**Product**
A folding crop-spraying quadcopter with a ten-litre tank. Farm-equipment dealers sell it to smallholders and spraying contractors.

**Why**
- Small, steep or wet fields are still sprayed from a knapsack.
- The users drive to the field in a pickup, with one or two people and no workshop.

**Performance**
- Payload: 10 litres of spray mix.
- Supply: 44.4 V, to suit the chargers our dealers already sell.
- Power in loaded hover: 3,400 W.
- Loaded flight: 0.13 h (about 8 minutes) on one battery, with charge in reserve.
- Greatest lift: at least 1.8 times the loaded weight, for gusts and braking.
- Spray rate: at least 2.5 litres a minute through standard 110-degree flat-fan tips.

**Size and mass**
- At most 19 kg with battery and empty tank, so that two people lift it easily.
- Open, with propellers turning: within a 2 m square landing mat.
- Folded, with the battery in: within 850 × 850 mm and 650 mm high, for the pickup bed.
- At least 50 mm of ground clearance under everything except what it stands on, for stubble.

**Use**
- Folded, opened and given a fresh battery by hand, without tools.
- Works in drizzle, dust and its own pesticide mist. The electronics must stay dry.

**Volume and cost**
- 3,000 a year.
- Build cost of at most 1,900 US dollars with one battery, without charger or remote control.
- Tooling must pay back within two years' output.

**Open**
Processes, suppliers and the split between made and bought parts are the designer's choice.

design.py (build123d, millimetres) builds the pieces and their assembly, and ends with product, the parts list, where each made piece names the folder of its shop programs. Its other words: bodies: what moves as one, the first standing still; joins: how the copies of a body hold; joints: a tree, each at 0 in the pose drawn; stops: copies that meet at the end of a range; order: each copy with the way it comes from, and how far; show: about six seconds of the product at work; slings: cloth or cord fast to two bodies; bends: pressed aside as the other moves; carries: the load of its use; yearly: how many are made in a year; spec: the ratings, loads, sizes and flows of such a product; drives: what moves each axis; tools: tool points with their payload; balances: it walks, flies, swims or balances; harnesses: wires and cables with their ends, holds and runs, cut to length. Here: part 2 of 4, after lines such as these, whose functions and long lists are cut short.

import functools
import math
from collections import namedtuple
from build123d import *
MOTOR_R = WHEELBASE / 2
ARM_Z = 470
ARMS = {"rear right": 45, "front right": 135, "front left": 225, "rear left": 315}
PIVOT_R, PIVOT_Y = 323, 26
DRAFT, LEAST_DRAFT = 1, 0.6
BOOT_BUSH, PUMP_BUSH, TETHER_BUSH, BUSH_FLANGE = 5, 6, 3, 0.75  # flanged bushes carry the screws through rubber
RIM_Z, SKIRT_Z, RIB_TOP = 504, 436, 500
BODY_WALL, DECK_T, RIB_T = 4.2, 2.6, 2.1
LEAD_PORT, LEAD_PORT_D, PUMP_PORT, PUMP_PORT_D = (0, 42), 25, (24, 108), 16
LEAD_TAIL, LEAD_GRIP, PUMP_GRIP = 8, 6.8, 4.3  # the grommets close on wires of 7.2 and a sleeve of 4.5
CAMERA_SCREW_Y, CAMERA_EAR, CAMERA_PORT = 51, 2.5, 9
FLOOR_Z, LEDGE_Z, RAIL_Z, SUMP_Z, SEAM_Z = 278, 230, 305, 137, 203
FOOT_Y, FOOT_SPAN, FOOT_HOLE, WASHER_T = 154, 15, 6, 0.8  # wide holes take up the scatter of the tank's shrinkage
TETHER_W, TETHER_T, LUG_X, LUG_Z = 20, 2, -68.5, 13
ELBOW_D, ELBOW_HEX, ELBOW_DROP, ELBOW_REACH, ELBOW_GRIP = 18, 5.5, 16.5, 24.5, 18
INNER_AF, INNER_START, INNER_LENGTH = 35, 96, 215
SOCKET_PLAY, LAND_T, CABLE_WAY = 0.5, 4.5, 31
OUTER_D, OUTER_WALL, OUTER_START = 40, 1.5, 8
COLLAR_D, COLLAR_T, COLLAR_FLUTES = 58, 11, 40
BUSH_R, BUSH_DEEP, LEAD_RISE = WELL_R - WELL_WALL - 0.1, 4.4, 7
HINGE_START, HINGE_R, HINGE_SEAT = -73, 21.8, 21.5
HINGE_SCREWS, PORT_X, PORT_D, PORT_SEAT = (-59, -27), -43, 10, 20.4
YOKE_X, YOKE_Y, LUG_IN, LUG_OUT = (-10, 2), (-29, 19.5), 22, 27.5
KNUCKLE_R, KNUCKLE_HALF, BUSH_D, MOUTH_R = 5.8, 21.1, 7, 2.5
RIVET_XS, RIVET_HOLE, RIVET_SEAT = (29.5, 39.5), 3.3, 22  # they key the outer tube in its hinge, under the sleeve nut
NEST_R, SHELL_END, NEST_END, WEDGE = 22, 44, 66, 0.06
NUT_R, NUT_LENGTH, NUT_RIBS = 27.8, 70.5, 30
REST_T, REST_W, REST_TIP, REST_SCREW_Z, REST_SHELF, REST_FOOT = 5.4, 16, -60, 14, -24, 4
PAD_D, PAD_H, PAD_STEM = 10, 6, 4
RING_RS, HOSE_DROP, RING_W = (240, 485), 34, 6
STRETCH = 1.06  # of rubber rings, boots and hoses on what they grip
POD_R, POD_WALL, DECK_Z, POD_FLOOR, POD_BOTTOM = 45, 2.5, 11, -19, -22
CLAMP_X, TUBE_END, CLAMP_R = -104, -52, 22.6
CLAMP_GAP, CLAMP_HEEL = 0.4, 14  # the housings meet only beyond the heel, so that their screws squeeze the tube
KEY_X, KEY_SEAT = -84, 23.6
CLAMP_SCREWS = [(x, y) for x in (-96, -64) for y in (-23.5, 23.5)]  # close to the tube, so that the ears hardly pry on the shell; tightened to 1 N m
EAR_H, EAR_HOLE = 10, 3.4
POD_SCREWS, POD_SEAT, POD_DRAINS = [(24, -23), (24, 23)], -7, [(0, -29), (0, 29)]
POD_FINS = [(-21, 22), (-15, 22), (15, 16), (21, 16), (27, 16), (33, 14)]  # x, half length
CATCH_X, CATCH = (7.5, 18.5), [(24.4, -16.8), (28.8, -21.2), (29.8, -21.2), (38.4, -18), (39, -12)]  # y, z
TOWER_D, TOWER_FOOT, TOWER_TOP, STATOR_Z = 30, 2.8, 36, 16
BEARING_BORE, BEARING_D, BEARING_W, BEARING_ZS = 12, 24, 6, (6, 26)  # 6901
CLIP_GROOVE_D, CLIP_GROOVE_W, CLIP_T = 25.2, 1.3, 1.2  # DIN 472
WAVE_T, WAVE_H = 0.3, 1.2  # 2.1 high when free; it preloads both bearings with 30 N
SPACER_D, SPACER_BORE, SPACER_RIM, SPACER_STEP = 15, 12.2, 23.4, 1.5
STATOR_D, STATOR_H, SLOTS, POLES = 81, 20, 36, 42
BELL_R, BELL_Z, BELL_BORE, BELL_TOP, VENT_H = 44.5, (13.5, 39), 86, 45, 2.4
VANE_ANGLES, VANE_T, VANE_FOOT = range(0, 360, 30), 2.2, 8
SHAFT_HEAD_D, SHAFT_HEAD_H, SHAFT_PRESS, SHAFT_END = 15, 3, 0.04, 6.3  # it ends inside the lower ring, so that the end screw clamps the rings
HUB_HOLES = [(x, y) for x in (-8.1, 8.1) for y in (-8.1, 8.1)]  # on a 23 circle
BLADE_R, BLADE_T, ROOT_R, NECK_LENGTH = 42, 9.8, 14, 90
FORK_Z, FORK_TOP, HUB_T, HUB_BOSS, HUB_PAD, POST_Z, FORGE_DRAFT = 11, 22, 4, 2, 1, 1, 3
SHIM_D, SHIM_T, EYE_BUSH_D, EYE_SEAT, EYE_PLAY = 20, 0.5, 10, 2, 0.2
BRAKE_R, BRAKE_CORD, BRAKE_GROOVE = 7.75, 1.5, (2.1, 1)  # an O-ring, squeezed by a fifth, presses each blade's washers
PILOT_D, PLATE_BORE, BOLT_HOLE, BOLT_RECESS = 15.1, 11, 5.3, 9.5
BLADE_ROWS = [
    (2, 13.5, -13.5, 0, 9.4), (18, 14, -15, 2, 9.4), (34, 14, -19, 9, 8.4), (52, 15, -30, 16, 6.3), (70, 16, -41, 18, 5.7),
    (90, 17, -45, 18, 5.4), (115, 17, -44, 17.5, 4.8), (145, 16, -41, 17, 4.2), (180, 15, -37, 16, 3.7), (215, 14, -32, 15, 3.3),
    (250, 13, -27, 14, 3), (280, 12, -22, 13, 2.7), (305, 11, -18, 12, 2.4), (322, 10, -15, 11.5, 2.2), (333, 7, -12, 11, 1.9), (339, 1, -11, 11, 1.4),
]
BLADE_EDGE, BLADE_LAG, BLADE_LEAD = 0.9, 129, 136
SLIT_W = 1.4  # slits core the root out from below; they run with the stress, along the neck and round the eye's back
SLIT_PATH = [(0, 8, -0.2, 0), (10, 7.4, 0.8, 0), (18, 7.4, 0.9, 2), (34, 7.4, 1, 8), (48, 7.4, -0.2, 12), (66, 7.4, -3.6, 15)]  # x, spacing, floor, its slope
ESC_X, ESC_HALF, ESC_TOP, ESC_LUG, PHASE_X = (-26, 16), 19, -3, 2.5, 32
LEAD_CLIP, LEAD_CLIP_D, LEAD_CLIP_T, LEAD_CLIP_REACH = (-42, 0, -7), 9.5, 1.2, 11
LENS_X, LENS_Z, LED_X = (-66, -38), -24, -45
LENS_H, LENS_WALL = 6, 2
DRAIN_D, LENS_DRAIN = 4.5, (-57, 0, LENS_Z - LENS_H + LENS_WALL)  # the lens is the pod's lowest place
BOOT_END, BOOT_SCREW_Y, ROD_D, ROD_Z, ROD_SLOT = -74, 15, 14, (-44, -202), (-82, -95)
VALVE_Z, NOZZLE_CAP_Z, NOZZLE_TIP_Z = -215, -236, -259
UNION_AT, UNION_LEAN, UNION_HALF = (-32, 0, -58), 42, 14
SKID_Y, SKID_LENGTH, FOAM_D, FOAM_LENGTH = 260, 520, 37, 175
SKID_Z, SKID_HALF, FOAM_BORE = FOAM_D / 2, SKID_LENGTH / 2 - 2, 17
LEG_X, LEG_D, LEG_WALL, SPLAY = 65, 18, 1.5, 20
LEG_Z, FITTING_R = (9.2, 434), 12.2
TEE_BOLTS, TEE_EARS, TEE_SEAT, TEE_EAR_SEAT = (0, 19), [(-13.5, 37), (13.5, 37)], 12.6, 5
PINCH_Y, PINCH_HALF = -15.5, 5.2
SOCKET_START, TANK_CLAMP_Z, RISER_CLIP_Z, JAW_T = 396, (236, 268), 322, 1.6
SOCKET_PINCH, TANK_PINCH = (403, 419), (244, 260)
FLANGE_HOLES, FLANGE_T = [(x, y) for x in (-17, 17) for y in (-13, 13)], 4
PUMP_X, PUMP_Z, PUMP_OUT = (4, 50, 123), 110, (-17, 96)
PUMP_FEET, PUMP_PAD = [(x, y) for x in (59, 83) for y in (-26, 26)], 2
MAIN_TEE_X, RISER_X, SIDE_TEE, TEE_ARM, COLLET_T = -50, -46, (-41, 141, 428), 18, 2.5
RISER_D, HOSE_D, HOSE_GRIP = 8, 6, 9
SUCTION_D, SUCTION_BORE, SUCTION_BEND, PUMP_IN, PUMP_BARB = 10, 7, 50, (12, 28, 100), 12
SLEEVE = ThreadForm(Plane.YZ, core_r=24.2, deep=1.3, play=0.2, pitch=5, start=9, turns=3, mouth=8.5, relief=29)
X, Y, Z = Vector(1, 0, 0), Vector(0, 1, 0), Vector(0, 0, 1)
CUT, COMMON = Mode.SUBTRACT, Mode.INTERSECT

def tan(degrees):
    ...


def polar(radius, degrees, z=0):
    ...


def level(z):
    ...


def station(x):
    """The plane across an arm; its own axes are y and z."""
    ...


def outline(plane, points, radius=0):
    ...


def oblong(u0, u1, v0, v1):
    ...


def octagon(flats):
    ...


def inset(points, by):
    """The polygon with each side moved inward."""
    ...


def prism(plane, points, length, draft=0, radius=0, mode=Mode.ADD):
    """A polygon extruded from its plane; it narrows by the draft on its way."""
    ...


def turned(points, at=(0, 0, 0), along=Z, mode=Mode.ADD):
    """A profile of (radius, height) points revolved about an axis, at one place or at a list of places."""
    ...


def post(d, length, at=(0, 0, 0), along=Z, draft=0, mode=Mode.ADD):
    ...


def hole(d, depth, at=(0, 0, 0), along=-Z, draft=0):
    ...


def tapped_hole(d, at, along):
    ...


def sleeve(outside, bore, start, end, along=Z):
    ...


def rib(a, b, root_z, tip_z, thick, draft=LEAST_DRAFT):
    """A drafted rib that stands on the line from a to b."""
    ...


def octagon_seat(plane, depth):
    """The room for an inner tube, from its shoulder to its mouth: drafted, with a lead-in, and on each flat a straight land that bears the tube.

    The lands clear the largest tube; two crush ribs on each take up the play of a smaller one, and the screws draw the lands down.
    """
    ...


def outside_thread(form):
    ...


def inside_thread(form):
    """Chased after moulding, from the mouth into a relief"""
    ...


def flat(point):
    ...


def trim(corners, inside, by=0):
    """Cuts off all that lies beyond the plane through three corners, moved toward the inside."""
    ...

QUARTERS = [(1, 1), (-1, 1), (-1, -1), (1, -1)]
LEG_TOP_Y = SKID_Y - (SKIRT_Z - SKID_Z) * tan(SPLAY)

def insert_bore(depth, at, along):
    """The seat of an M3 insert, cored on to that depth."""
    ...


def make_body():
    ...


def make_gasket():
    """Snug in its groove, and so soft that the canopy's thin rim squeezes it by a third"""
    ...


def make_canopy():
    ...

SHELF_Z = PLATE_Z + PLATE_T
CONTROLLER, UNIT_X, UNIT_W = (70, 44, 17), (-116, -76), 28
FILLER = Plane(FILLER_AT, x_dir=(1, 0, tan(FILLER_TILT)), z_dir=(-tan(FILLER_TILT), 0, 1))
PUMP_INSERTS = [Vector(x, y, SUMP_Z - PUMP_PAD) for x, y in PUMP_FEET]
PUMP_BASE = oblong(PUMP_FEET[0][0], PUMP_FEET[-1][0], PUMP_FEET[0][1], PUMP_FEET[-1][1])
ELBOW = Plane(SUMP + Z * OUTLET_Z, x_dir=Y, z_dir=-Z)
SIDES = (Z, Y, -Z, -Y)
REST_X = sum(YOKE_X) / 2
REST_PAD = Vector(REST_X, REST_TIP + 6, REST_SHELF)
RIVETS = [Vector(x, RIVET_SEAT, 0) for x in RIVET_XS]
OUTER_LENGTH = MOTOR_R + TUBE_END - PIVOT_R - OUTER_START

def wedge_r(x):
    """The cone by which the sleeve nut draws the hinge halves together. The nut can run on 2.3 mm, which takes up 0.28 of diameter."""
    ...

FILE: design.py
def make_root_collar():
    r = COLLAR_D / 2
    with BuildPart() as collar:
        turned([(0, 0), (r, 0), (r, COLLAR_T - 3), (r - 6, COLLAR_T - 3), (r - 7, COLLAR_T), (0, COLLAR_T)], along=X)
        fillet(collar.edges().filter_by(GeomType.CIRCLE).group_by(SortBy.RADIUS)[-1].sort_by(Axis.X)[-1], 3.5)
        hole(2.4, COLLAR_T, [(0, *flat(polar(r + 0.6, 360 / COLLAR_FLUTES * (k + 0.5)))) for k in range(COLLAR_FLUTES)], X)
        turned([(22, 0), (r - 3, 0), (r - 3.5, 4.5), (22.3, 4.5)], along=X, mode=CUT)
        prism(station(0), octagon(INNER_AF - 0.6), COLLAR_T, radius=3, mode=CUT)
    return collar.part


BUTT = Plane(X * YOKE_X[1], x_dir=Z, z_dir=(1, tan(LEAST_DRAFT), 0))  # where the two halves meet when the arm is open
CABLE_BORE, INNER_END = 33.4, INNER_START + INNER_LENGTH - PIVOT_R
YOKE_POCKETS = [(-26.4, -17, 9.5), (-14.6, -2, 8.9), (2, 9, 3.4)]  # from y, to y, depth
LUG_FACE = [(0, 0, LUG_IN), (9, 0, LUG_IN), (0, 40, LUG_IN + 40 * tan(LEAST_DRAFT))]


@functools.cache
def hinge_lug():
    """The top bar of the yoke, which widens into a lug with a fan of pockets."""
    (back, front), near = YOKE_X, YOKE_Y[0]
    with BuildPart() as lug:
        prism(level(LUG_IN - 0.5), [(back, near), (front, near), (front, 14), (7.5, 22), (7.5, PIVOT_Y + 7.5), (-16, PIVOT_Y + 7.5), (-21, 25), (-20, 14), (back, 9.5)], LUG_OUT - LUG_IN + 0.5, 2)
        fillet([e for e in lug.edges() if e.bounding_box().size.Z > 3 and e.center().Y > 0], 4)
        trim(LUG_FACE, Z * LUG_OUT)
        pivot = Vector(0, PIVOT_Y)
        for start, reach in ((168, 16), (203, 18), (238, 15)):
            fan = [flat(pivot + polar(r, start + a)) for r, a in ((7.5, 3), (reach, 0), (reach, 27), (7.5, 24))]
            prism(level(LUG_OUT), fan, -2.6, 2, 0.8, CUT)
    return lug.part


def make_inner_hinge():
    (back, front), r = YOKE_X, SLEEVE.core_r
    with BuildPart() as pockets:
        for y, cells in zip(YOKE_Y, ([(-9.6, 9.6)], [(-7, 7), (9.4, 14.4), (16.8, 21.4), (-14.4, -9.4), (-21.4, -16.8)])):
            for z0, z1 in cells:
                prism(Plane.XZ.offset(-y), oblong(back + 2.6, front - 2.6, z0, z1), y - math.copysign(1.5, y), LEAST_DRAFT)
        for y0, y1, deep in YOKE_POCKETS:
            for side in (-1, 1):
                prism(level(side * LUG_OUT), oblong(back + 2.6, front - 2.6, y0, y1), -side * deep, 2, 0.8)
        hole(CABLE_BORE + 4, 20, X * (back - 2), X)
    with BuildPart() as holes:
        add(octagon_seat(Plane(X * INNER_END, x_dir=Y, z_dir=-X), INNER_END - HINGE_START))
        post(CABLE_BORE, front - INNER_END + 1, X * INNER_END, X, DRAFT)
        for way in SIDES:
            turned([(0, -6), (1.65, -6), (1.65, 0), (3.2, 0), (3.4, 2), (0, 2)], [X * x + way * HINGE_SEAT for x in HINGE_SCREWS], way)
        turned([(0, -5), (PORT_D / 2, -5), (PORT_D / 2, 0), (7.5, 0), (8, 3), (0, 3)], (PORT_X, 0, PORT_SEAT))
        turned([(0, -LUG_OUT), (3, -LUG_OUT), (3, 0), (2.55, 0), (2.55, LUG_OUT), (0, LUG_OUT)], Y * PIVOT_Y)
    with BuildPart() as hinge:
        post(2 * NEST_R + 2, 2, X * (front - 1), X)
        split(bisect_by=BUTT, keep=Keep.BOTTOM)
        # the threaded half shell in which the outer hinge nests; it doubles in thickness toward its root
        turned([(NEST_R + 0.05, front - 1), (r + 2.6, front - 1), (r, front + 4), (r, SLEEVE.relief), (wedge_r(SHELL_END), SHELL_END), (NEST_R + 0.05, SHELL_END)], along=X)
        add(outside_thread(SLEEVE))
        split(bisect_by=Plane.XZ)
        turned([(0, HINGE_START), (HINGE_R + 0.8, HINGE_START), (HINGE_R + 0.8, HINGE_START + 3), (HINGE_R, HINGE_START + 4), (HINGE_R, back + 1), (0, back + 1)], along=X)
        for y in YOKE_Y:
            prism(Plane.XZ, oblong(back, front, -LUG_IN - 1, LUG_IN + 1), -y, LEAST_DRAFT)
        add([hinge_lug(), hinge_lug().mirror(Plane.XY)])
        add([pockets.part, holes.part], mode=CUT)
        fillet([e for e in hinge.edges() if (e @ 0.5).X > front - 1 and math.hypot((e @ 0.5).Y, (e @ 0.5).Z) < CABLE_BORE / 2], MOUTH_R)  # the lead bends over it
        insert_bore(14.8, [(REST_X, YOKE_Y[0], z) for z in (-REST_SCREW_Z, REST_SCREW_Z)], Y)
    return hinge.part


@functools.cache
def outer_hinge_moulding():
    start, r, bore = YOKE_X[1] - 1, SLEEVE.core_r, OUTER_D / 2 + 0.05
    mouth = bore + (NEST_END - OUTER_START) * tan(LEAST_DRAFT)
    with BuildPart() as seat:  # drafted, and flared where the lead leaves it; its ribs centre the tube in the bond line
        turned([(0, start - 1), (20.1, start - 1), (20.1, start + 1), (19.2, start + 1 + MOUTH_R), (19.3, OUTER_START), (bore, OUTER_START), (mouth, NEST_END), (0, NEST_END)], along=X)
        with BuildSketch(station(OUTER_START)) as ribs, PolarLocations(bore - 0.02, 6):
            Polygon((0, 0), (1.5, -1.2), (1.5, 1.2), align=None)
        extrude(ribs.sketch, NEST_END - OUTER_START, mode=CUT)
        post(2 * mouth + 0.4, 2, X * NEST_END, -X, 30)
    with BuildPart() as hinge:
        turned([(NEST_R - 1, start), (r, start), (r, SLEEVE.relief), (wedge_r(SHELL_END), SHELL_END), (NEST_R - 1, SHELL_END + 2)], along=X)
        add(outside_thread(SLEEVE))
        split(bisect_by=Plane.XZ, keep=Keep.BOTTOM)
        turned([(0, start), (NEST_R, start), (NEST_R, NEST_END - 1), (NEST_R - 0.4, NEST_END), (0, NEST_END)], along=X)
        prism(Plane.XZ, oblong(start, KNUCKLE_R + 0.4, -KNUCKLE_HALF, KNUCKLE_HALF), -PIVOT_Y, LEAST_DRAFT)
        split(bisect_by=BUTT)
        post(2 * KNUCKLE_R, 2 * KNUCKLE_HALF, (0, PIVOT_Y, -KNUCKLE_HALF))
        add(seat.part, mode=CUT)
        for way in (Z, -Z):
            end = Y * PIVOT_Y + way * KNUCKLE_HALF
            hole(BUSH_D, 8, end, -way)
            hole(BUSH_D - 0.4, KNUCKLE_HALF, end, -way, LEAST_DRAFT)
        hole(7, 4, RIVETS, Y, -5)
    return hinge.part


def make_outer_hinge():
    with BuildPart() as hinge:
        add(outer_hinge_moulding())
        hole(RIVET_HOLE, 6, RIVETS, -Y)
    return hinge.part


@functools.cache
def sleeve_nut_moulding():
    start, end = SLEEVE.mouth, SLEEVE.mouth + NUT_LENGTH
    with BuildPart() as nut:
        turned([(0, start), (NUT_R, start), (NUT_R - 0.7, start + 47), (24.6, end - 9), (24.4, end - 1), (23.4, end), (0, end)], along=X)
        with BuildPart(mode=Mode.PRIVATE) as grip:
            loft([outline(station(x), [(-w, top - 2), (w, top - 2), (w - 0.7, top), (0.7 - w, top)]) for x, w, top in ((start, 2.1, NUT_R + 0.9), (start + 44, 1.6, NUT_R + 0.2))], ruled=True)
        add([Rot(360 / NUT_RIBS * k, 0, 0) * grip.part for k in range(NUT_RIBS)])
        turned([(0, start), (SLEEVE.core_r + 0.45, start), (SLEEVE.core_r + SLEEVE.play, SLEEVE.relief - 1), (SLEEVE.core_r, SLEEVE.relief), (wedge_r(56), 56),
                (NEST_R + 0.2, end - 3), (OUTER_D / 2 + 0.3, end - 3), (OUTER_D / 2 + 0.25, end), (0, end)], along=X, mode=CUT)
    return nut.part


def make_sleeve_nut():
    with BuildPart() as nut:
        add(sleeve_nut_moulding())
        inside_thread(SLEEVE)
    return nut.part


def make_arm_rest():
    """The folded pod of the arm before lies on its foot."""
    back, face, shelf, sole = YOKE_Y[0], YOKE_Y[0] - REST_T, REST_SHELF, REST_SHELF - REST_FOOT
    side = [(back, 27), (face + 1.5, 27), (face, 24), (face, shelf + 5), (face - 5, shelf), (REST_TIP + 1, shelf), (REST_TIP, shelf - 2), (REST_TIP, sole), (face - 3, sole), (back, shelf + 3)]
    with BuildPart() as rest:
        for way in (-1, 1):
            prism(station(REST_X), side, way * REST_W / 2, LEAST_DRAFT)
        for z in (-REST_SCREW_Z, REST_SCREW_Z):
            hole(3.3, REST_T, (REST_X, face, z), Y)
            hole(6.2, REST_T - 2, (REST_X, face, z), Y)
        hole(PAD_STEM, REST_FOOT, REST_PAD)
    return rest.part


def make_rest_pad():
    """A hollow push-in bumper. The folded pod presses it by 1 mm, behind a catch 2.2 deep."""
    r = PAD_STEM / 2
    with BuildPart() as pad:
        post(PAD_D, PAD_H, draft=8)
        fillet(pad.edges().group_by(Axis.Z)[-1], 3)
        turned([(0, 0), (r, 0), (r, -REST_FOOT), (r + 0.8, -REST_FOOT), (r - 0.4, -REST_FOOT - 2), (0, -REST_FOOT - 2)])
        turned([(0, -REST_FOOT - 2), (0.9, -REST_FOOT - 2), (0.9, 1), (2, 2), (2, PAD_H - 2.8), (0, PAD_H - 1.8)], mode=CUT)
    return pad.part


def make_cable_bush():
    """Grips a drive's wires where they enter the well; silicone sealant between them keeps out what gets into the arm"""
    r = CABLE_WAY / 2 - 0.2
    with BuildPart() as bush:
        turned([(0, -1.6), (r + 2, -1.6), (r + 2, 0), (r, 0), (r, BUSH_DEEP - 1), (r - 0.8, BUSH_DEEP), (0, BUSH_DEEP)], along=X)
        hole(8.6, 10, (BUSH_DEEP, 0, LEAD_RISE), -X)
        prism(station(BUSH_DEEP), oblong(-0.6, 0.6, LEAD_RISE, r + 3), -10, mode=CUT)
    return bush.part


def make_port_plug():
    """Shuts the port for an aerial mast."""
    r = STRETCH * PORT_D / 2
    with BuildPart() as plug:
        turned([(0, 3.6), (6, 3.6), (7.2, 2.6), (7.2, 0), (r, 0), (r, -4), (r - 0.8, -4.8), (3, -4.8), (2.8, 1), (0, 1)])
    return plug.part


def hose_ring(tube):
    """A rubber band for a tube of that section, with an eye for the hose and a tab to pull it by."""
    with BuildPart() as ring:
        with BuildSketch():
            add(tube)
            offset(amount=1.9)
            Polygon(*oblong(-2.5, 2.5, -HOSE_DROP, 0), align=None)
            with Locations((0, -HOSE_DROP)):
                SlotOverall(18, 3, rotation=90)
                Circle(HOSE_D / 2 + 2.4)
                Circle(HOSE_D / 2, mode=CUT)
            add(tube.scale(1 / STRETCH), mode=CUT)
        extrude(amount=RING_W / 2, both=True)
    return ring.part


def make_inner_ring():
    return hose_ring(outline(Plane.XY, octagon(INNER_AF), 3))


def make_outer_ring():
    return hose_ring(Circle(OUTER_D / 2))


def make_riser_clip():
    """Its jaws spring onto a leg from the side."""
    eye, jaws, base = Y * -(LEG_X + RISER_X), LEG_D - 0.4, Z * -RING_W / 2
    with BuildPart() as clip:
        add(rib((0, 0), flat(eye), base.Z, -base.Z, JAW_T))
        for d, at in ((jaws, base), (RISER_D, base + eye)):
            post(d + 2 * JAW_T, RING_W, at, Z, LEAST_DRAFT)
            hole(d, RING_W, at, Z, -LEAST_DRAFT)
        prism(level(base.Z), [(0, 0), flat(polar(LEG_D, 40)), flat(polar(LEG_D, 140))], RING_W, -LEAST_DRAFT, mode=CUT)
    return clip.part


def make_outer_tube():
    """Its three holes are drilled in one jig, so that the rotor's axis stands parallel to the fold's."""
    with BuildPart() as tube:
        add(sleeve(OUTER_D, OUTER_D - 2 * OUTER_WALL, OUTER_START, OUTER_START + OUTER_LENGTH, X))
        hole(3.1, 3, (MOTOR_R + KEY_X - PIVOT_R, 0, OUTER_D / 2))  # for the screw that keeps the motor level
        hole(RIVET_HOLE, 6, RIVETS, -Y)
    return tube.part


# Rotor drive

CLIP_Z, WAVE_Z, SPACER_Z = BEARING_ZS[1] + BEARING_W, BEARING_ZS[0] - WAVE_H, BEARING_ZS[0] + BEARING_W
CLIP_GROOVE_Z = CLIP_Z + CLIP_T - CLIP_GROOVE_W
ESC_POSTS = [Vector(x, y, ESC_TOP) for x in (-21, 11) for y in (-15, 15)]
ESC_SCREWS = ESC_POSTS[::3]
LEAD_POST = Vector(LEAD_CLIP) + (0, LEAD_CLIP_REACH, LEAD_CLIP_D / 2 + LEAD_CLIP_T)
BASE_THREADS = [(3, at) for at in ESC_SCREWS] + [(4, LEAD_POST)]


def tube_seat():
    """The bore that both housings clamp, and the cable way beyond its shoulder."""
    r = OUTER_D / 2
    turned([(0, CLAMP_X - 2), (r + 1, CLAMP_X - 2), (r, CLAMP_X + 1), (r, TUBE_END), (r - 2, TUBE_END + 0.1), (r - 2, TUBE_END + 1.5), (0, TUBE_END + 2.5)], along=X, mode=CUT)


def clamp_barrel(end):
    turned([(0, CLAMP_X - 1), (CLAMP_R, CLAMP_X), (CLAMP_R, end - 2), (CLAMP_R - 1.5, end - 0.7), (0, end)], along=X)


def clamp_ears(start, way):
    for x, y in CLAMP_SCREWS:
        prism(level(start), oblong(x - 5.2, x + 5.2, *sorted((0.6 * y, y + math.copysign(5.2, y)))), way * EAR_H - start, 2, 4.5)


def gate_pad(way):
    prism(Plane.XY, oblong(POD_R - 2, POD_R + 0.1, -4, 4), way * 3)


def make_motor_base():
    ceiling = DECK_Z - POD_WALL
    with BuildPart() as base:
        clamp_barrel(-POD_R - 1.5)
        split(bisect_by=Plane.XY)
        post(2 * POD_R, DECK_Z, draft=2)
        prism(Plane.XY, oblong(TUBE_END, -30, -20, 20), DECK_Z, 6)
        clamp_ears(0, 1)
        gate_pad(1)
        post(15, KEY_SEAT, X * KEY_X, Z, 2)
        hole(2 * (POD_R - POD_WALL), ceiling, along=Z, draft=3.5)
        prism(Plane.XY, oblong(TUBE_END - 2, -30, -16, 16), ceiling, 3.5, mode=CUT)
        tube_seat()
        prism(Plane.XY, oblong(CLAMP_X - 5, CLAMP_HEEL, -50, 50), CLAMP_GAP, mode=CUT)
        turned([(0, TOWER_FOOT), (TOWER_D / 2 - 0.5, TOWER_FOOT), (TOWER_D / 2, ceiling), (17.5, ceiling), (17.1, STATOR_Z), (TOWER_D / 2, STATOR_Z), (TOWER_D / 2, TOWER_TOP - 0.4), (TOWER_D / 2 - 0.4, TOWER_TOP), (0, TOWER_TOP)])
        for x, y in POD_SCREWS:
            post(7, ceiling, (x, y, ceiling), -Z, 3.5)
            hole(3, DECK_Z, (x, y, 0), Z)
        for d, at in [(8.4, at) for at in ESC_POSTS] + [(9.8, LEAD_POST)]:
            post(d, ceiling - at.Z, (at.X, at.Y, ceiling), -Z, 3.5)
        add(rib(flat(LEAD_POST), (LEAD_POST.X, 17), ceiling, 1, 8, 3.5))
        for d, at in BASE_THREADS:
            tapped_hole(d, at, Z)
        r = BEARING_D / 2
        turned([(0, 0), (r - 2, 0), (r - 2, WAVE_Z), (r, WAVE_Z), (r, TOWER_TOP - 0.4), (r + 0.4, TOWER_TOP), (0, TOWER_TOP)], mode=CUT)
        hole(CLIP_GROOVE_D, CLIP_GROOVE_W, Z * CLIP_GROOVE_Z, Z)
        prism(level(ceiling), oblong(PHASE_X - 8, PHASE_X + 5, -10, 10), POD_WALL, 6, 4, CUT)
        for x, y in CLAMP_SCREWS:
            hole(EAR_HOLE, EAR_H, (x, y, EAR_H))
        hole(3, 4, (KEY_X, 0, KEY_SEAT))
    return base.part


def make_pod_housing():
    floor = POD_FLOOR + POD_WALL
    with BuildPart() as room:
        turned([(0, 0), (POD_R - POD_WALL, 0), (POD_R - POD_WALL - 0.5, -8.2), (POD_R - 8.5, floor), (0, floor)])
        hole(9.6, -floor, [(x, y, 0) for x, y in POD_SCREWS], -Z, -5)
    with BuildPart() as catch:  # its ramp rides over the rest pad, and its steep flank keeps the arm folded
        prism(level(POD_BOTTOM), oblong(*CATCH_X, 0, POD_R), 12, -6)
        prism(Plane.YZ, CATCH, POD_R, mode=COMMON)
    with BuildPart() as housing:
        clamp_barrel(-24)
        split(bisect_by=Plane.XY, keep=Keep.BOTTOM)
        turned([(0, 0), (POD_R, 0), (POD_R - 0.3, -9), (POD_R - 7, POD_FLOOR), (0, POD_FLOOR)])
        clamp_ears(0, -1)
        for x, half in POD_FINS:
            prism(level(POD_FLOOR), oblong(x - 1.2, x + 1.2, -half, half), POD_BOTTOM - POD_FLOOR, 6)
        prism(level(POD_FLOOR), oblong(-11, 11, -22, 22), POD_BOTTOM - POD_FLOOR, 6, 9)
        prism(level(-14), oblong(LENS_X[0] - 0.4, LENS_X[1] + 0.4, -11.4, 11.4), LENS_Z + 14, 2, 6.4)
        gate_pad(-1)
        add(catch.part)
        add(room.part, mode=CUT)
        tube_seat()
        post(2 * -floor - 0.4, 32, X * (TUBE_END - 1), X, mode=CUT)
        hole(10, 12, (LED_X, 0, LENS_Z), Z, 3.5)
        hole(DRAIN_D, POD_WALL, [(x, y, POD_FLOOR) for x, y in POD_DRAINS], Z, 6)
        for x, y in POD_SCREWS:
            hole(6.2, 16, (x, y, POD_SEAT), -Z, -3.5)
            hole(3.4, -POD_SEAT, (x, y, 0))
        for x, y in CLAMP_SCREWS:
            hole(3, EAR_H, (x, y, 0))
        for y in (-BOOT_SCREW_Y, BOOT_SCREW_Y):
            hole(3, floor - POD_BOTTOM, (0, y, floor))
    return housing.part


def make_pod_lens():
    with BuildPart() as lens:
        prism(level(LENS_Z), oblong(*LENS_X, -11, 11), -LENS_H, 4, 6)
        fillet(lens.edges().group_by(Axis.Z)[0], 4)
        prism(level(LENS_Z), inset(oblong(*LENS_X, -11, 11), LENS_WALL), LENS_WALL - LENS_H, 14, 4, CUT)
        hole(DRAIN_D, LENS_WALL, LENS_DRAIN, -Z, DRAFT)
    return lens.part


def make_speed_controller():
    """With its thermal gap pad squeezed against the finned floor"""
    floor = POD_FLOOR + POD_WALL
    with BuildPart() as unit:
        prism(level(floor), oblong(*ESC_X, -ESC_HALF, ESC_HALF), ESC_TOP - floor, radius=3)
        prism(level(floor + 1.2), oblong(LED_X - 4, ESC_X[0], -4, 4), 1.6)
        post(6, 4, (LED_X, 0, floor + 1.2), -Z, 10)
        hole(3.4, ESC_LUG, ESC_SCREWS)
        for x, y, z in ESC_SCREWS:
            prism(level(z - ESC_LUG), oblong(x - 5, x + 5, y - 4, y + 4), floor, mode=CUT)
    return unit.part


def make_stator():
    r = STATOR_D / 2
    with BuildPart() as stator:
        with BuildSketch(level(STATOR_Z)):
            Circle(r - 11)
            with PolarLocations(r - 6.5, SLOTS):
                Rectangle(11, 2.4)
            with PolarLocations(r - 0.7, SLOTS):
                Rectangle(1.2, 5.4)
            Circle(TOWER_D / 2 + 0.03, mode=CUT)
            with PolarLocations(22, 8):
                Circle(4, mode=CUT)
        extrude(amount=STATOR_H)
        with Locations(Z * (STATOR_Z + STATOR_H / 2)), PolarLocations(r - 6, SLOTS):
            Box(8.6, 4.8, STATOR_H + 4)
    return stator.part


def make_magnet_ring():
    with BuildPart() as ring:
        turned(oblong(BELL_BORE / 2, BELL_R, *BELL_Z))
        with Locations(Z * (STATOR_Z + STATOR_H / 2)), PolarLocations(STATOR_D / 2 + 1.7, POLES):
            Box(2.4, 5, STATOR_H)
    return ring.part


SPIGOT_D, SPIGOT_Z, CAP_HUB_Z, EAVES_Z = BELL_BORE - 0.06, BELL_Z[1] - 2.5, TOWER_TOP + 2, BELL_Z[1] + VENT_H


def vane_feet(profile):
    """A ring of that profile, cut down to one foot for each vane."""
    with BuildPart() as foot:
        turned(profile)
        add(rib((0, 0), (BELL_R, 0), BELL_TOP, SPIGOT_Z - 1, VANE_FOOT, 3), mode=COMMON)
    return [Rot(0, 0, angle) * foot.part for angle in VANE_ANGLES]


def make_rotor_cap():
    """A fan: its vanes draw air in under the bell and through the winding, and throw it out between their feet."""
    r, rim, under = SPIGOT_D / 2, BELL_Z[1], BELL_TOP - 2.2
    with BuildPart() as cap:
        turned([(0, BELL_TOP), (35, BELL_TOP), (BELL_R - 1, EAVES_Z + 2), (BELL_R - 0.1, EAVES_Z + 1.4), (BELL_R, EAVES_Z), (r - 1, EAVES_Z), (35, under), (16, under), (15.5, CAP_HUB_Z), (8.2, CAP_HUB_Z), (7.7, CLIP_Z), (0, CLIP_Z)])
        add(vane_feet([(r - 2.2, EAVES_Z + 1), (r - 1.8, SPIGOT_Z), (r, SPIGOT_Z), (r, rim), (BELL_R - 0.3, rim), (BELL_R - 0.15, EAVES_Z + 1)]))
        add([rib(flat(polar(14, angle)), flat(polar(r - 1.5, angle)), under + 0.2, rim, VANE_T, 3) for angle in VANE_ANGLES])
        prism(level(EAVES_Z), oblong(BELL_R - 1, BELL_R + 0.05, -3.4, 3.4), 1.6)  # gate pad
        hole(BEARING_BORE, 20, Z * BELL_TOP)
        hole(BEARING_BORE + 1, 1, Z * BELL_TOP, draft=45)
        for x, y in HUB_HOLES:
            hole(3, BELL_TOP - CAP_HUB_Z, (x, y, BELL_TOP))
    return cap.part


SHAFT_THREAD, SHAFT_DRILL = 12, 15


def make_shaft():
    r, seat, head, top = BEARING_BORE / 2, (BEARING_BORE + SHAFT_PRESS) / 2, SHAFT_HEAD_D / 2, BELL_TOP + SHAFT_HEAD_H
    with BuildPart() as shaft:
        turned([(0, SHAFT_END), (r - 0.4, SHAFT_END), (r, SHAFT_END + 0.4), (r, CLIP_Z), (seat, CLIP_Z + 0.5), (seat, BELL_TOP), (head, BELL_TOP), (head, top), (0, top)])
        hole(5, SHAFT_THREAD, Z * SHAFT_END, Z)
        turned([(0, 0), (2.1, 0), (2.1, SHAFT_DRILL), (0, SHAFT_DRILL + 2.1 / tan(59))], Z * SHAFT_END, mode=CUT)
    return shaft.part


def make_bearing_spacer():
    """Clamped between the inner rings; its rim centres it in the tower until the shaft comes."""
    bore, r, rim, step, length = SPACER_BORE / 2, SPACER_D / 2, SPACER_RIM / 2, SPACER_STEP, BEARING_ZS[1] - SPACER_Z
    with BuildPart() as spacer:
        turned([(bore, 0), (r, 0), (r, step), (rim, step), (rim, 2 * step), (r, 2 * step), (r, length), (bore, length)])
    return spacer.part


BOLTS, HUB_BAR_Z = [(-BLADE_R, 0), (BLADE_R, 0)], FORK_Z - HUB_PAD - HUB_T


def hub_bar(z, stock=0):
    """The bar that both halves of the blade fork share, with its two windows."""
    with BuildPart() as bar:
        with BuildSketch(level(z - stock)):
            SlotCenterToCenter(2 * BLADE_R, 2 * ROOT_R)
        extrude(amount=HUB_T + stock, taper=FORGE_DRAFT)
        for s in (-1, 1):
            prism(level(z + HUB_T), oblong(*sorted((s * 15, s * 29)), -6, 6), -HUB_T - stock, 5, 4, CUT)
        fillet(bar.faces().sort_by(Axis.Z)[-1].edges(), 1)
    return bar.part


def hub_column(start, end):
    """The fluted middle of the fork, with a lobe for each screw."""
    with BuildPart() as column:
        with BuildSketch(level(start)) as plan:
            Circle(11)
            with Locations(*HUB_HOLES):
                Circle(4.3)
            fillet([v for v in plan.vertices() if math.hypot(v.X, v.Y) < 11.1 and min(abs(v.X), abs(v.Y)) > 1], 2.5)
        extrude(amount=end - start, taper=FORGE_DRAFT)
    return column.part


def hub_forging(stock=0):
    with BuildPart() as hub:
        add([hub_bar(HUB_BAR_Z), hub_column(HUB_BAR_Z, -stock), hub_column(HUB_BAR_Z, FORK_TOP + stock)])
        post(SHIM_D + 1, HUB_PAD + stock, [(x, y, FORK_Z - HUB_PAD) for x, y in BOLTS], Z, FORGE_DRAFT)
        post(13, HUB_BAR_Z - POST_Z, [(x, y, HUB_BAR_Z) for x, y in BOLTS], -Z, FORGE_DRAFT)
        fillet([e for e in hub.edges().filter_by(GeomType.CIRCLE) if 6 < e.radius < 7 and abs(e.arc_center.X) > 40], 1.5)
    return hub.part


def make_hub():
    with BuildPart() as hub:
        add(hub_forging())
        hole(PILOT_D, FORK_TOP, along=Z)
        hole(3.4, FORK_TOP, HUB_HOLES, Z)
        for d, depth in ((EYE_BUSH_D, EYE_SEAT), (5, FORK_Z)):
            hole(d, depth, [(x, y, FORK_Z) for x, y in BOLTS])
    return hub.part


def plate_forging(stock=0):
    with BuildPart() as plate:
        add([hub_bar(0, stock), hub_column(HUB_T, HUB_T + HUB_BOSS + stock)])
        post(17, HUB_BOSS + stock, [(x, y, HUB_T) for x, y in BOLTS], Z, 30)
    return plate.part


def make_hub_plate():
    high = HUB_T + HUB_BOSS
    with BuildPart() as plate:
        add(plate_forging())
        hole(PLATE_BORE, high, along=Z)
        hole(3.4, high, HUB_HOLES, Z)
        hole(BOLT_HOLE, high, BOLTS, Z)
        hole(EYE_BUSH_D, EYE_SEAT, BOLTS, Z)
        hole(BOLT_RECESS, HUB_BOSS, [(x, y, high) for x, y in BOLTS])
    return plate.part


def camber_line(row, hand, along):
    """A point of a blade section's middle line, from 0 at the leading edge to 1 at the trailing one."""
    x, lead, trail, pitch, _ = row
    y = lead + (trail - lead) * along
    return Vector(x, hand * y, (y - 3) * tan(pitch) + (lead - trail) * pitch / 120 * along * (1 - along))


def aerofoil(row, hand):
    """Along the neck it fills out to an oval."""
    steps, full = (0, 0.03, 0.12, 0.3, 0.5, 0.7, 0.88, 0.97, 1), max(1 - row[0] / NECK_LENGTH, 0)
    shape = lambda u: (1 - full) * 2.6 * math.sqrt(u) * (1 - u) + full * (4 * u * (1 - u)) ** (1 / 3)
    half = lambda u: Z * (BLADE_EDGE + (row[4] - BLADE_EDGE) * shape(u)) / 2
    back, face = ([camber_line(row, hand, u) + half(u) * side for u in steps] for side in (1, -1))
    with BuildLine() as section:
        Spline(*back)
        Line(back[-1], face[-1])
        Spline(*face[::-1])
        Line(face[0], back[0])
    return Face(section.wire())


def slit_section(x, y, z):
    """The drafted section of a slit that opens downward."""
    half, mouth = SLIT_W / 2, SLIT_W / 2 + BLADE_T * tan(3)
    return outline(station(x), [(y - half, z), (y - mouth, z - BLADE_T), (y + mouth, z - BLADE_T), (y + half, z)])


def root_slits(hand):
    with BuildPart() as slits:
        revolve(slit_section(*SLIT_PATH[0][:3]), Axis.Z, 180)
        for side in (-1, 0, 1):
            loft([slit_section(x, hand * side * y, z + side * y * tan(slope)) for x, y, z, slope in SLIT_PATH], ruled=True)
    return slits.solids()


def blade(hand):
    sections, face, (wide, deep) = [aerofoil(row, hand) for row in BLADE_ROWS], BLADE_T / 2, BRAKE_GROOVE
    with BuildPart() as part:
        Cylinder(ROOT_R, BLADE_T)
        fillet(part.edges().filter_by(GeomType.CIRCLE), ROOT_R - SHIM_D / 2)
        loft(sections)
        hole(EYE_BUSH_D + EYE_PLAY, BLADE_T, Z * face)
        turned(oblong(BRAKE_R - wide / 2, BRAKE_R + wide / 2, face - deep, face), mode=CUT)
        add(root_slits(hand), mode=CUT)
    return part.part


def make_blade_ccw():
    return blade(1)


def make_blade_cw():
    return blade(-1)


# Landing gear

LEG = Pos(0, -SKID_Y, SKID_Z) * Rot(-SPLAY, 0, 0)


def leg_level(y, z):
    """A level plane at that distance from the middle and that height, as the leg sees it."""
    return Plane(LEG.inverse() * Pos(0, -y, z))


SOCKET_FACE, FOOT_FACE = leg_level(LEG_TOP_Y, SKIRT_Z), leg_level(FOOT_Y, LEDGE_Z)

def make_leg():
    with BuildPart() as leg:
        add(sleeve(LEG_D, LEG_D - 2 * LEG_WALL, *LEG_Z))
        hole(3.2, LEG_D, (0, -LEG_D / 2, TEE_BOLTS[1]), Y)
    return leg.part


def make_skid():
    with BuildPart() as skid:
        add(sleeve(LEG_D, LEG_D - 2 * LEG_WALL, -SKID_HALF, SKID_HALF, X))
        for x in (-LEG_X, LEG_X):
            hole(3.2, LEG_D, (x, -LEG_D / 2, 0), Y)
    return skid.part


def make_skid_sleeve():
    return sleeve(FOAM_D, FOAM_BORE, -FOAM_LENGTH / 2, FOAM_LENGTH / 2, X)


def make_tee_half():
    top, half = TEE_EARS[0][1] + 5, 19
    with BuildPart() as tee:
        turned([(0, -half - 0.3), (FITTING_R - 0.4, -half), (FITTING_R - 0.4, half), (0, half + 0.3)], along=X)
        turned([(0, 0), (FITTING_R - 0.6, 0), (FITTING_R - 0.6, top), (0, top + 0.3)])
        prism(Plane.XZ, [(-18, 9), (18, 9), (10, 23), (-10, 23)], 3.5, 2)
        for x, z in TEE_EARS:
            prism(Plane.XZ, oblong(*sorted((0.5 * x, 1.3 * x)), z - 4, z + 4), TEE_EAR_SEAT, 2, 3.5)
            hole(6.8, 10, (x, -TEE_EAR_SEAT, z), -Y, -DRAFT)
        for z in TEE_BOLTS:
            post(8.6, TEE_SEAT, Z * z, -Y, 2)
        split(bisect_by=Plane.XZ.offset(0.3))
        hole(LEG_D, 2 * half + 2, X * (-half - 1), X)
        turned([(0, LEG_Z[0] - 4), (LEG_D / 2, LEG_Z[0] - 3.8), (LEG_D / 2, top + 1), (0, top + 1)], mode=CUT)
        for x, z in TEE_EARS + [(0, z) for z in TEE_BOLTS]:
            hole(3.3, TEE_SEAT, (x, 0, z), -Y)
    return tee.part


def pinch_collar(start, end, screws):
    """A collar round the leg with two ears, which screws draw shut across a slit."""
    post(2 * FITTING_R, abs(end - start), Z * start, Z * (end - start), LEAST_DRAFT)
    reach = PINCH_Y - 4.5
    prism(station(-PINCH_HALF), [(-8, start), (reach - 0.6, start), (reach, end), (-8, end)], 2 * PINCH_HALF)
    prism(level(end), oblong(-1.3, 1.3, -24, -5), start - end, LEAST_DRAFT, mode=CUT)
    hole(3.3, 2 * PINCH_HALF, [(-PINCH_HALF, PINCH_Y, z) for z in screws], X)


def level_plate(face, thick, half_x, y0, y1):
    """A plate on a level face whose edges are drafted along the leg."""
    a, b = (face.from_local_coords((0, y, 0)) for y in (y0, y1))
    start = face.origin.Z - math.copysign(12, thick)
    with BuildPart() as plate:
        prism(level(start), oblong(-half_x, half_x, a.Y, b.Y), math.copysign(30, thick), DRAFT, 5)
        for plane, keep in ((face, thick > 0), (face.offset(thick), thick < 0)):
            split(bisect_by=plane, keep=Keep.TOP if keep else Keep.BOTTOM)
    return plate.part


def make_leg_socket():
    top = SOCKET_FACE.origin.Z + 10
    with BuildPart() as socket:
        pinch_collar(top, SOCKET_START, SOCKET_PINCH)
        split(bisect_by=SOCKET_FACE, keep=Keep.BOTTOM)
        add(level_plate(SOCKET_FACE, -FLANGE_T, 23, -24, 21))
        r = LEG_D / 2
        turned([(0, SOCKET_START), (r + 0.6, SOCKET_START), (r, SOCKET_START + 0.6), (r, LEG_Z[1]), (r - 1, LEG_Z[1] + 1 / tan(59)), (r - 1.3, top), (0, top)], mode=CUT)
        for x, y in FLANGE_HOLES:
            hole(3.4, FLANGE_T, SOCKET_FACE.from_local_coords((x, y, 0)), -SOCKET_FACE.z_dir)
    return socket.part


FOOT_HEEL, FOOT_HALF = FOOT_FACE.from_local_coords((0, -11, 0)), FOOT_SPAN + 6


def make_tank_clamp():
    start, end = TANK_CLAMP_Z
    toe = FOOT_FACE.from_local_coords((0, 3, 0))
    with BuildPart() as clamp:
        pinch_collar(start, end, TANK_PINCH)
        add(level_plate(FOOT_FACE, FLANGE_T, FOOT_HALF, -12, 5))
        with BuildPart(mode=Mode.PRIVATE) as webs:
            add([rib((x, 5), (x, toe.Y), start - 10, end, 4.2) for x in (-6, 6)])
            prism(station(-10), [(5, start), (FITTING_R, start), (FOOT_HEEL.Y, FOOT_HEEL.Z), (toe.Y, toe.Z), (toe.Y - 1, toe.Z + 5), (11, end - 3), (5, end - 3)], 20, mode=COMMON)
        add(webs.part)
        r = LEG_D / 2
        turned([(0, start - 1), (r, start - 1), (r, end - 0.6), (r + 0.6, end), (0, end)], mode=CUT)
        for x in (-FOOT_SPAN, FOOT_SPAN):
            hole(FOOT_HOLE, FLANGE_T, FOOT_FACE.from_local_coords((x, 0, 0)), FOOT_FACE.z_dir)
    return clamp.part


# Spray circuit

UNION = Plane(UNION_AT, z_dir=(-tan(UNION_LEAN), 0, 1))
BOOT_FLANGE, SLOT_W = 4.8, 7
NOZZLE_PORT = ROD_Z[1] - COLLET_T - 0.5  # a push-in port under the rod's end
ROD_SCREW = Vector(-13, 0, ROD_Z[1] + 10.5)  # its tip enters a hole in the rod


def make_rod_boot():
    """The flexible root of a drop rod."""
    with BuildPart() as boot:
        prism(level(POD_BOTTOM), oblong(-10.8, 10.8, -20, 20), -BOOT_FLANGE, radius=9)
        post(21, POD_BOTTOM - BOOT_END, Z * POD_BOTTOM, -Z, 1.6)
        hole(ROD_D / STRETCH, ROD_Z[0] - BOOT_END, Z * BOOT_END, Z)
        hole(ROD_D - 3, 30, Z * POD_BOTTOM)
        for y in (-BOOT_SCREW_Y, BOOT_SCREW_Y):
            hole(4.5, BOOT_FLANGE, (0, y, POD_BOTTOM))
    return boot.part


def make_drop_rod():
    with BuildPart() as rod:
        add(sleeve(ROD_D, ROD_D - 2, *ROD_Z[::-1]))
        with BuildSketch(Plane.YZ), Locations((0, sum(ROD_SLOT) / 2)):
            SlotCenterToCenter(ROD_SLOT[0] - ROD_SLOT[1], SLOT_W, rotation=90)
        extrude(amount=-ROD_D, mode=CUT)
        hole(3.2, 10, ROD_SCREW, X)
    return rod.part


def make_nozzle_body():
    top, floor = ROD_Z[1] + 14, ROD_Z[1]
    with BuildPart() as body:
        turned([(0, top), (9.5, top), (9.5, top - 5), (8.8, top - 6), (8.8, floor - 1), (12, floor - 2), (12, floor - 4), (9, floor - 5), (9, VALVE_Z - 11), (7.5, VALVE_Z - 13), (7.5, NOZZLE_CAP_Z - 12), (0, NOZZLE_CAP_Z - 12)])
        post(6.6, 6, ROD_SCREW, X)
        hole(3, 7, ROD_SCREW, X)
        # the diaphragm valve's neck and fluted cap
        turned([(0, 0), (8.5, 0), (8.5, 14), (13.5, 15), (13.5, 28), (11, 30), (7, 42), (0, 42)], Z * VALVE_Z, -X)
        for k in range(8):
            spoke = polar(13.2, 45 * k)
            post(3.4, 12, (-15.5, spoke.X, VALVE_Z + spoke.Y), -X)
        hole(ROD_D + 0.1, top - floor, Z * top)
        for d, bottom in ((ROD_D - 1.2, NOZZLE_PORT), (HOSE_D + 2, NOZZLE_PORT - 4), (HOSE_D, NOZZLE_PORT - HOSE_GRIP)):
            hole(d, floor - bottom, Z * floor)
        hole(2.8, 70, Z * top)
    return body.part


def make_nozzle_cap():
    top, tip = NOZZLE_CAP_Z, NOZZLE_TIP_Z
    with BuildPart() as cap:
        turned([(0, top), (12, top), (12.5, top - 1), (12, top - 11), (9, tip + 2), (0, tip + 2)])
        prism(station(-1.5), [(-16, top - 2), (16, top - 2), (14, tip), (9, tip), (8, tip + 3), (-8, tip + 3), (-9, tip), (-14, tip)], 3)
        prism(level(top - 1), oblong(-14.5, 14.5, -4, 4), -8, 6)
        hole(15, 12, Z * top)
        hole(12, 15, Z * top)
        hole(9, 30, Z * top)
    return cap.part


def make_nozzle_tip():
    top = NOZZLE_CAP_Z - 12
    with BuildPart() as tip:
        turned([(1.4, top), (6, top), (6, top - 3), (4.5, top - 3), (4.5, NOZZLE_TIP_Z), (0.6, NOZZLE_TIP_Z), (0.6, NOZZLE_TIP_Z + 2), (1.4, NOZZLE_TIP_Z + 4)])
        prism(Plane.XZ.offset(-5), [(-1, NOZZLE_TIP_Z), (1, NOZZLE_TIP_Z), (0, NOZZLE_TIP_Z + 1.6)], 10, mode=CUT)
    return tip.part


def push_in(ports, reach):
    """A push-in fitting with a port for each (direction, hose diameter)."""
    widest = max(hose for _, hose in ports)
    with BuildPart() as fitting:
        if len(ports) > 2:
            Box(widest + 4, widest + 4, widest + 4)
            chamfer(fitting.edges(), 1.5)
        for way, hose in ports:
            r = hose / 2 + 3
            turned([(0, 4 * (len(ports) > 2)), (r - 1.4, 4 * (len(ports) > 2)), (r - 1.4, reach - 10), (r, reach - 8), (r, reach), (0, reach)], along=way)
        Box(widest - 2.4, widest - 2.4, widest - 2.4, mode=CUT)
        for way, hose in ports:
            r = hose / 2
            turned([(0, 1), (0.6 * r - 0.1, 1), (0.6 * r - 0.1, reach - HOSE_GRIP), (r, reach - HOSE_GRIP), (r, reach - 4), (r + 1, reach - 4), (r + 1, reach), (0, reach)], along=way, mode=CUT)
    return fitting.part


def make_union():
    return push_in([(Z, HOSE_D), (-Z, HOSE_D)], UNION_HALF)


def make_side_tee():
    return push_in([(X, HOSE_D), (-X, HOSE_D), (-Z, RISER_D)], TEE_ARM)


def make_main_tee():
    return push_in([(Y, RISER_D), (-Y, RISER_D), (X, RISER_D)], TEE_ARM)


def make_collet(hose):
    r = hose / 2
    with BuildPart() as collet:
        turned([(r, -4), (r + 1, -4), (r + 1, 0), (r + 3.2, 0), (r + 3.2, COLLET_T - 0.6), (r + 2.6, COLLET_T), (r, COLLET_T)])
    return collet.part


def hose(points, d, bore, bend):
    with BuildPart() as part:
        with BuildLine() as way:
            FilletPolyline(*points, radius=bend)
        with BuildSketch(Plane(points[0], z_dir=Vector(points[1]) - Vector(points[0]))):
            Circle(d / 2)
            Circle(bore / 2, mode=CUT)
        sweep(path=way.wire())
    return part.part


def make_rod_hose():
    corner = UNION_AT[2] + UNION_AT[0] / tan(UNION_LEAN)
    return hose([UNION.offset(HOSE_GRIP - UNION_HALF).origin, (0, 0, corner), (0, 0, NOZZLE_PORT - HOSE_GRIP)], HOSE_D, HOSE_D - 2, 22)


def make_riser(side):
    (x, y, z), (start, low) = SIDE_TEE, PUMP_OUT
    by_leg = lambda out: (RISER_X, side * out, SKID_Z + (SKID_Y - out) / tan(SPLAY))
    seat = TEE_ARM - HOSE_GRIP
    return hose([(MAIN_TEE_X, start + side * seat, low), (MAIN_TEE_X, side * 54, low), by_leg(192), by_leg(y), (x, side * y, z - 32), (x, side * y, z - seat)], RISER_D, 5, 30)


def make_pressure_hose():
    return sleeve(RISER_D, 5, MAIN_TEE_X + TEE_ARM - HOSE_GRIP, PUMP_MOUTH + HOSE_GRIP, X)


def make_suction_hose():
    """A loop on the far side, long enough to be drawn out of the elbow by hand."""
    start, end = ELBOW.from_local_coords((ELBOW_REACH - ELBOW_GRIP, 0, ELBOW_DROP)), Vector(PUMP_IN)
    far = end.Y + PUMP_BARB + 5 + SUCTION_BEND
    return hose([start, (start.X, far, start.Z), (end.X, far, end.Z), end], SUCTION_D, SUCTION_BORE, SUCTION_BEND)


PUMP_MOUTH, PUMP_FOOT_Z, PUMP_FOOT_T, PUMP_FOOT_HOLE = PUMP_X[0] - 11, SUMP_Z - PUMP_PAD - 3.4, 1.5, 8


def make_pump():
    front, joint, back = PUMP_X
    axis, barb = Z * PUMP_Z, STRETCH * SUCTION_BORE / 2
    with BuildPart() as pump:
        prism(station(front + 9), oblong(-25, 25, PUMP_Z - 24, PUMP_Z + 24), 24, radius=10)
        prism(station(front), oblong(-24.5, 24.5, PUMP_Z - 23, PUMP_Z + 20), 9, radius=9.5)
        turned([(0, front + 30), (23, front + 30), (21, joint), (19, joint), (19, back - 12), (19.6, back - 12), (19.6, back - 2), (17.6, back), (0, back)], axis, X)
        post(5, 3, [(front + 33, 19 * sy, PUMP_Z + 18 * sz) for sy, sz in QUARTERS], X)
        prism(level(PUMP_FOOT_Z), inset(PUMP_BASE, -7), PUMP_FOOT_T, radius=6)
        prism(level(PUMP_FOOT_Z), oblong(joint + 4, joint + 38, -9, 9), -6)
        hole(PUMP_FOOT_HOLE, PUMP_FOOT_T, [(x, y, PUMP_FOOT_Z) for x, y in PUMP_FEET], Z)
        post(5.5, 2, [(front, y, PUMP_Z + z) for y, z in ((-17, 12), (17, 12), (17, -15))], -X, 10)  # the head's screws
        turned([(0, 0), (7, 0), (6.5, 6), (2.5, 6), (2.5, 8), (0, 8)], (front, 0, PUMP_Z + 3), -X)  # bypass valve
        turned([(0, -6), (6.5, -6), (6.5, 0), (barb, 0), (barb, PUMP_BARB - 1.5), (barb - 0.5, PUMP_BARB), (0, PUMP_BARB)], PUMP_IN, Y)
        post(13, front - PUMP_MOUTH, (front, *PUMP_OUT), -X)
        hole(5, 22, Vector(PUMP_IN) + Y * PUMP_BARB, -Y)
        for d, depth in ((RISER_D + 2, 4), (RISER_D, HOSE_GRIP), (5, 20)):
            hole(d, depth, (PUMP_MOUTH, *PUMP_OUT), X)
        prism(station(front + 4), oblong(-21, 21, PUMP_Z - 19, PUMP_Z + 16), 8, radius=5, mode=CUT)  # valve chamber
        turned([(0, front + 20), (15, front + 20), (15, joint - 10), (3.03, joint - 10), (3.03, joint + 4), (11, joint + 4), (11, back - 22), (3.03, back - 22), (3.03, back - 14), (0, back - 14)], axis, X, CUT)
        hole(3, 12, (front + 24, 0, PUMP_Z - 24), Z)  # weep hole
    return pump.part


def make_pump_rotor():
    """Magnet rotor, shaft and the wobble plate that works the diaphragms"""
    front, joint, back = PUMP_X
    with BuildPart() as rotor:
        turned([(0, front + 27), (3, front + 27), (3, joint + 4.1), (10.5, joint + 4.1), (10.5, back - 22.1), (3, back - 22.1), (3, back - 15), (0, back - 15)], Z * PUMP_Z, X)
        post(26, 4, (front + 25, 0, PUMP_Z), (1, 0, tan(6)))
    return rotor.part


# Standard parts

SCREW_HEADS = {"ISO4762": {3: (5.5, 3, 2.5), 4: (7, 4, 3), 5: (8.5, 5, 4)}, "ISO7380": {3: (5.7, 1.65, 2), 4: (7.6, 2.2, 2.5), 5: (9.5, 2.75, 3)}}


def hexagon(flats):
    return [flat(polar(flats / math.sqrt(3), 60 * k)) for k in range(6)]


@functools.cache
def make_screw(standard, d, length):
    across, high, key = SCREW_HEADS[standard][d]
    r, head = d / 2, across / 2
    crown = [(head, 0.9 * high), (0.9 * head, high)] if standard == "ISO4762" else [(head, 0.15 * high), (0.9 * head, 0.4 * high), (0.5 * head, high)]
    with BuildPart() as screw:
        turned([(0, -length), (0.77 * r, -length), (r, 0.12 * d - length), (r, 0), (head, 0), *crown, (0, high)])
        prism(level(high), hexagon(key), -0.55 * high, mode=CUT)
    return screw.part


def make_tapping_screw():
    with BuildPart() as screw:
        turned([(0, -9.5), (0.3, -9.5), (1.45, -7.2), (1.45, 0), (2.75, 0), (2.75, 1.4), (1.8, 2.4), (0, 2.4)])
    return screw.part


PIVOT_BOLT = (49, 55)  # lengths of the shank and over all


def make_pivot_bolt():
    """A ground shank with an M5 end."""
    shank, length = PIVOT_BOLT
    with BuildPart() as bolt:
        turned([(0, -length), (2.5, -length), (2.5, -shank), (2.49, -shank), (2.49, 0), (4.25, 0), (4.25, 3.5), (3.75, 4), (0, 4)])
        prism(level(4), hexagon(4), -2.5, mode=CUT)
    return bolt.part


def make_tank_screw():
    with BuildPart() as screw:
        add(Pos(0, 0, WASHER_T) * make_screw("ISO4762", 4, 12))
        post(9, WASHER_T)
    return screw.part


def make_tube_rivet():
    """A closed-end blind rivet, as set."""
    r, back = RIVET_HOLE / 2, OUTER_D / 2 - OUTER_WALL - RIVET_SEAT - 0.06
    with BuildPart() as rivet:
        turned([(0, 0.4), (1, 0.4), (1, 1.3), (2.2, 1), (3.3, 0.4), (3.3, 0), (r, 0), (r, back), (2.3, back - 0.4), (2.3, back - 1.5), (1.2, back - 3), (0, back - 3.2)])
    return rivet.part


def make_flanged_bush(bore, outside, length, flange, thick=BUSH_FLANGE):
    r, end = outside / 2, thick - length
    with BuildPart() as bush:
        turned([(bore / 2 + 0.03, thick), (flange / 2, thick), (flange / 2, 0), (r, 0), (r, end + 0.5), (r - 0.2, end), (bore / 2 + 0.03, end)])
    return bush.part


@functools.cache
def make_locknut():
    d, flats, steel, high = 3, 5.5, 2.4, 4
    with BuildPart() as nut:
        prism(Plane.XY, hexagon(flats), steel)
        post(0.94 * flats, high - steel, Z * steel, Z, 15)
        hole(d, high, along=Z)
    return nut.part


def make_circlip():
    with BuildPart() as clip:
        turned(oblong(10.4, CLIP_GROOVE_D / 2, 0, CLIP_T))
        prism(Plane.XY, oblong(0, 14, -2.5, 2.5), CLIP_T, mode=CUT)
    return clip.part


def make_wave_washer():
    swing = (WAVE_H - WAVE_T) / 2
    rims = [Edge.make_spline([polar(r, a, swing * (1 + math.cos(math.radians(3 * a)))) for a in range(0, 360, 10)], periodic=True) for r in (10, 11.8)]
    with BuildPart() as washer:
        extrude(Face.make_surface_from_curves(*rims), WAVE_T, dir=Z)
    return washer.part


def make_o_ring(radius, cord):
    with BuildPart() as ring:
        Torus(radius, cord / 2)
    return ring.part


def make_lead_clip():
    """A P-clip about the x axis, drawn shut."""
    r, t = LEAD_CLIP_D / 2, LEAD_CLIP_T
    with BuildPart() as clip:
        prism(level(r - t), oblong(-5, 5, 0, LEAD_CLIP_REACH + 4.5), 2 * t)
        fillet(clip.edges().filter_by(Axis.Z).group_by(Axis.Y)[-1], 4)
        post(2 * (r + t), 10, X * -5, X)
        hole(2 * r, 10, X * -5, X)
        hole(4.4, 2 * t, (0, LEAD_CLIP_REACH, r + t))
    return clip.part


def make_pump_grommet():
    """Its lips are tapered, to go through the hole in the pump's foot."""
    seat, top = PUMP_FOOT_HOLE / 2, PUMP_FOOT_T
    with BuildPart() as grommet:
        turned([(2.5, -1.8), (5.4, -1.8), (6, 0), (seat, 0), (seat, top), (6, top), (5.4, top + 1.8), (2.5, top + 1.8)])
    return grommet.part


def make_lead_grommet():
    """A slit grommet for a hole in the deck, whose tail closes round the pump's lead."""
    r, top, grip, tail = PUMP_PORT_D / 2 + 0.2, DECK_T + 1.6, PUMP_GRIP, LEAD_TAIL
    with BuildPart() as grommet:
        turned([(grip / 2, -tail), (grip / 2 + 2, -tail), (r - 1, -1.6), (r + 1.4, -1.6), (r + 1.4, 0), (r, 0), (r, DECK_T), (r + 1.4, DECK_T), (r, top), (r - 3, top), (r - 3.4, 0), (grip / 2, 4 - tail)])
    return grommet.part


# Places

def aim(at, out=Z):
    """A place whose z points out of the work."""
    return Plane(Vector(at), z_dir=out).location


def on_each(frames, *places):
    return [frame * place for frame in frames for place in places]


def at_height(points, z, out=Z):
    return [aim((x, y, z), out) for x, y in points]


HINGES = [Rot(0, 0, angle) * Pos(PIVOT_R, 0, ARM_Z) for angle in ARMS.values()]
PODS = on_each(HINGES, Pos(MOTOR_R - PIVOT_R, 0, 0))
HUBS = on_each(PODS, Pos(0, 0, BELL_TOP) * Rot(0, 0, 90))
FORKS = on_each(HUBS, *[Rot(0, 0, turn) * Pos(BLADE_R, 0, 0) for turn in (0, 180)])
BLADES = on_each(FORKS, Pos(0, 0, FORK_Z + SHIM_T + BLADE_T / 2))
UNIONS = on_each(PODS, UNION.location)
SKIDS = [Rot(0, 0, turn) * LEG for turn in (0, 180)]
LEGS = on_each(SKIDS, Pos(-LEG_X, 0, 0), Pos(LEG_X, 0, 0))
SIDE_TEES = [Pos(SIDE_TEE[0], side * SIDE_TEE[1], SIDE_TEE[2]) for side in (-1, 1)]
MAIN_TEE = Pos(MAIN_TEE_X, *PUMP_OUT)
NECK = FILLER.location
UNIT_MID, UNIT_Y = sum(UNIT_X) / 2, 16
RADIO = Pos(UNIT_MID, UNIT_Y, SHELF_Z)
CAMERA_YS, REST_ZS, BOOT_YS = ((-v, v) for v in (CAMERA_SCREW_Y, REST_SCREW_Z, BOOT_SCREW_Y))
PINCHES = SOCKET_PINCH + TANK_PINCH
BOOT_HEADS = on_each(PODS, *[aim((0, y, POD_BOTTOM - BOOT_BUSH), -Z) for y in BOOT_YS])
PUMP_HEADS = [aim(at - Z * PUMP_BUSH, -Z) for at in PUMP_INSERTS]
TETHER_HEAD, UNDER_HEAD = NECK * aim((LUG_X - TETHER_BUSH, 0, LUG_Z), -X), Pos(0, 0, -BUSH_FLANGE)


def copies(piece, places):
    return [place * piece for place in places]


if __name__ == "__main__":
    cap_screw, button_screw = functools.partial(make_screw, "ISO4762"), functools.partial(make_screw, "ISO7380")
    insert_m3, insert_m4 = sleeve(4, 3, -4, 0), sleeve(5, 4, -6, 0)
    assembly = Compound(children=[
        Pos() * make_body(),  # Body-1
        Pos() * make_gasket(),  # Canopy gasket-1
        Pos() * make_canopy(),  # Canopy-1
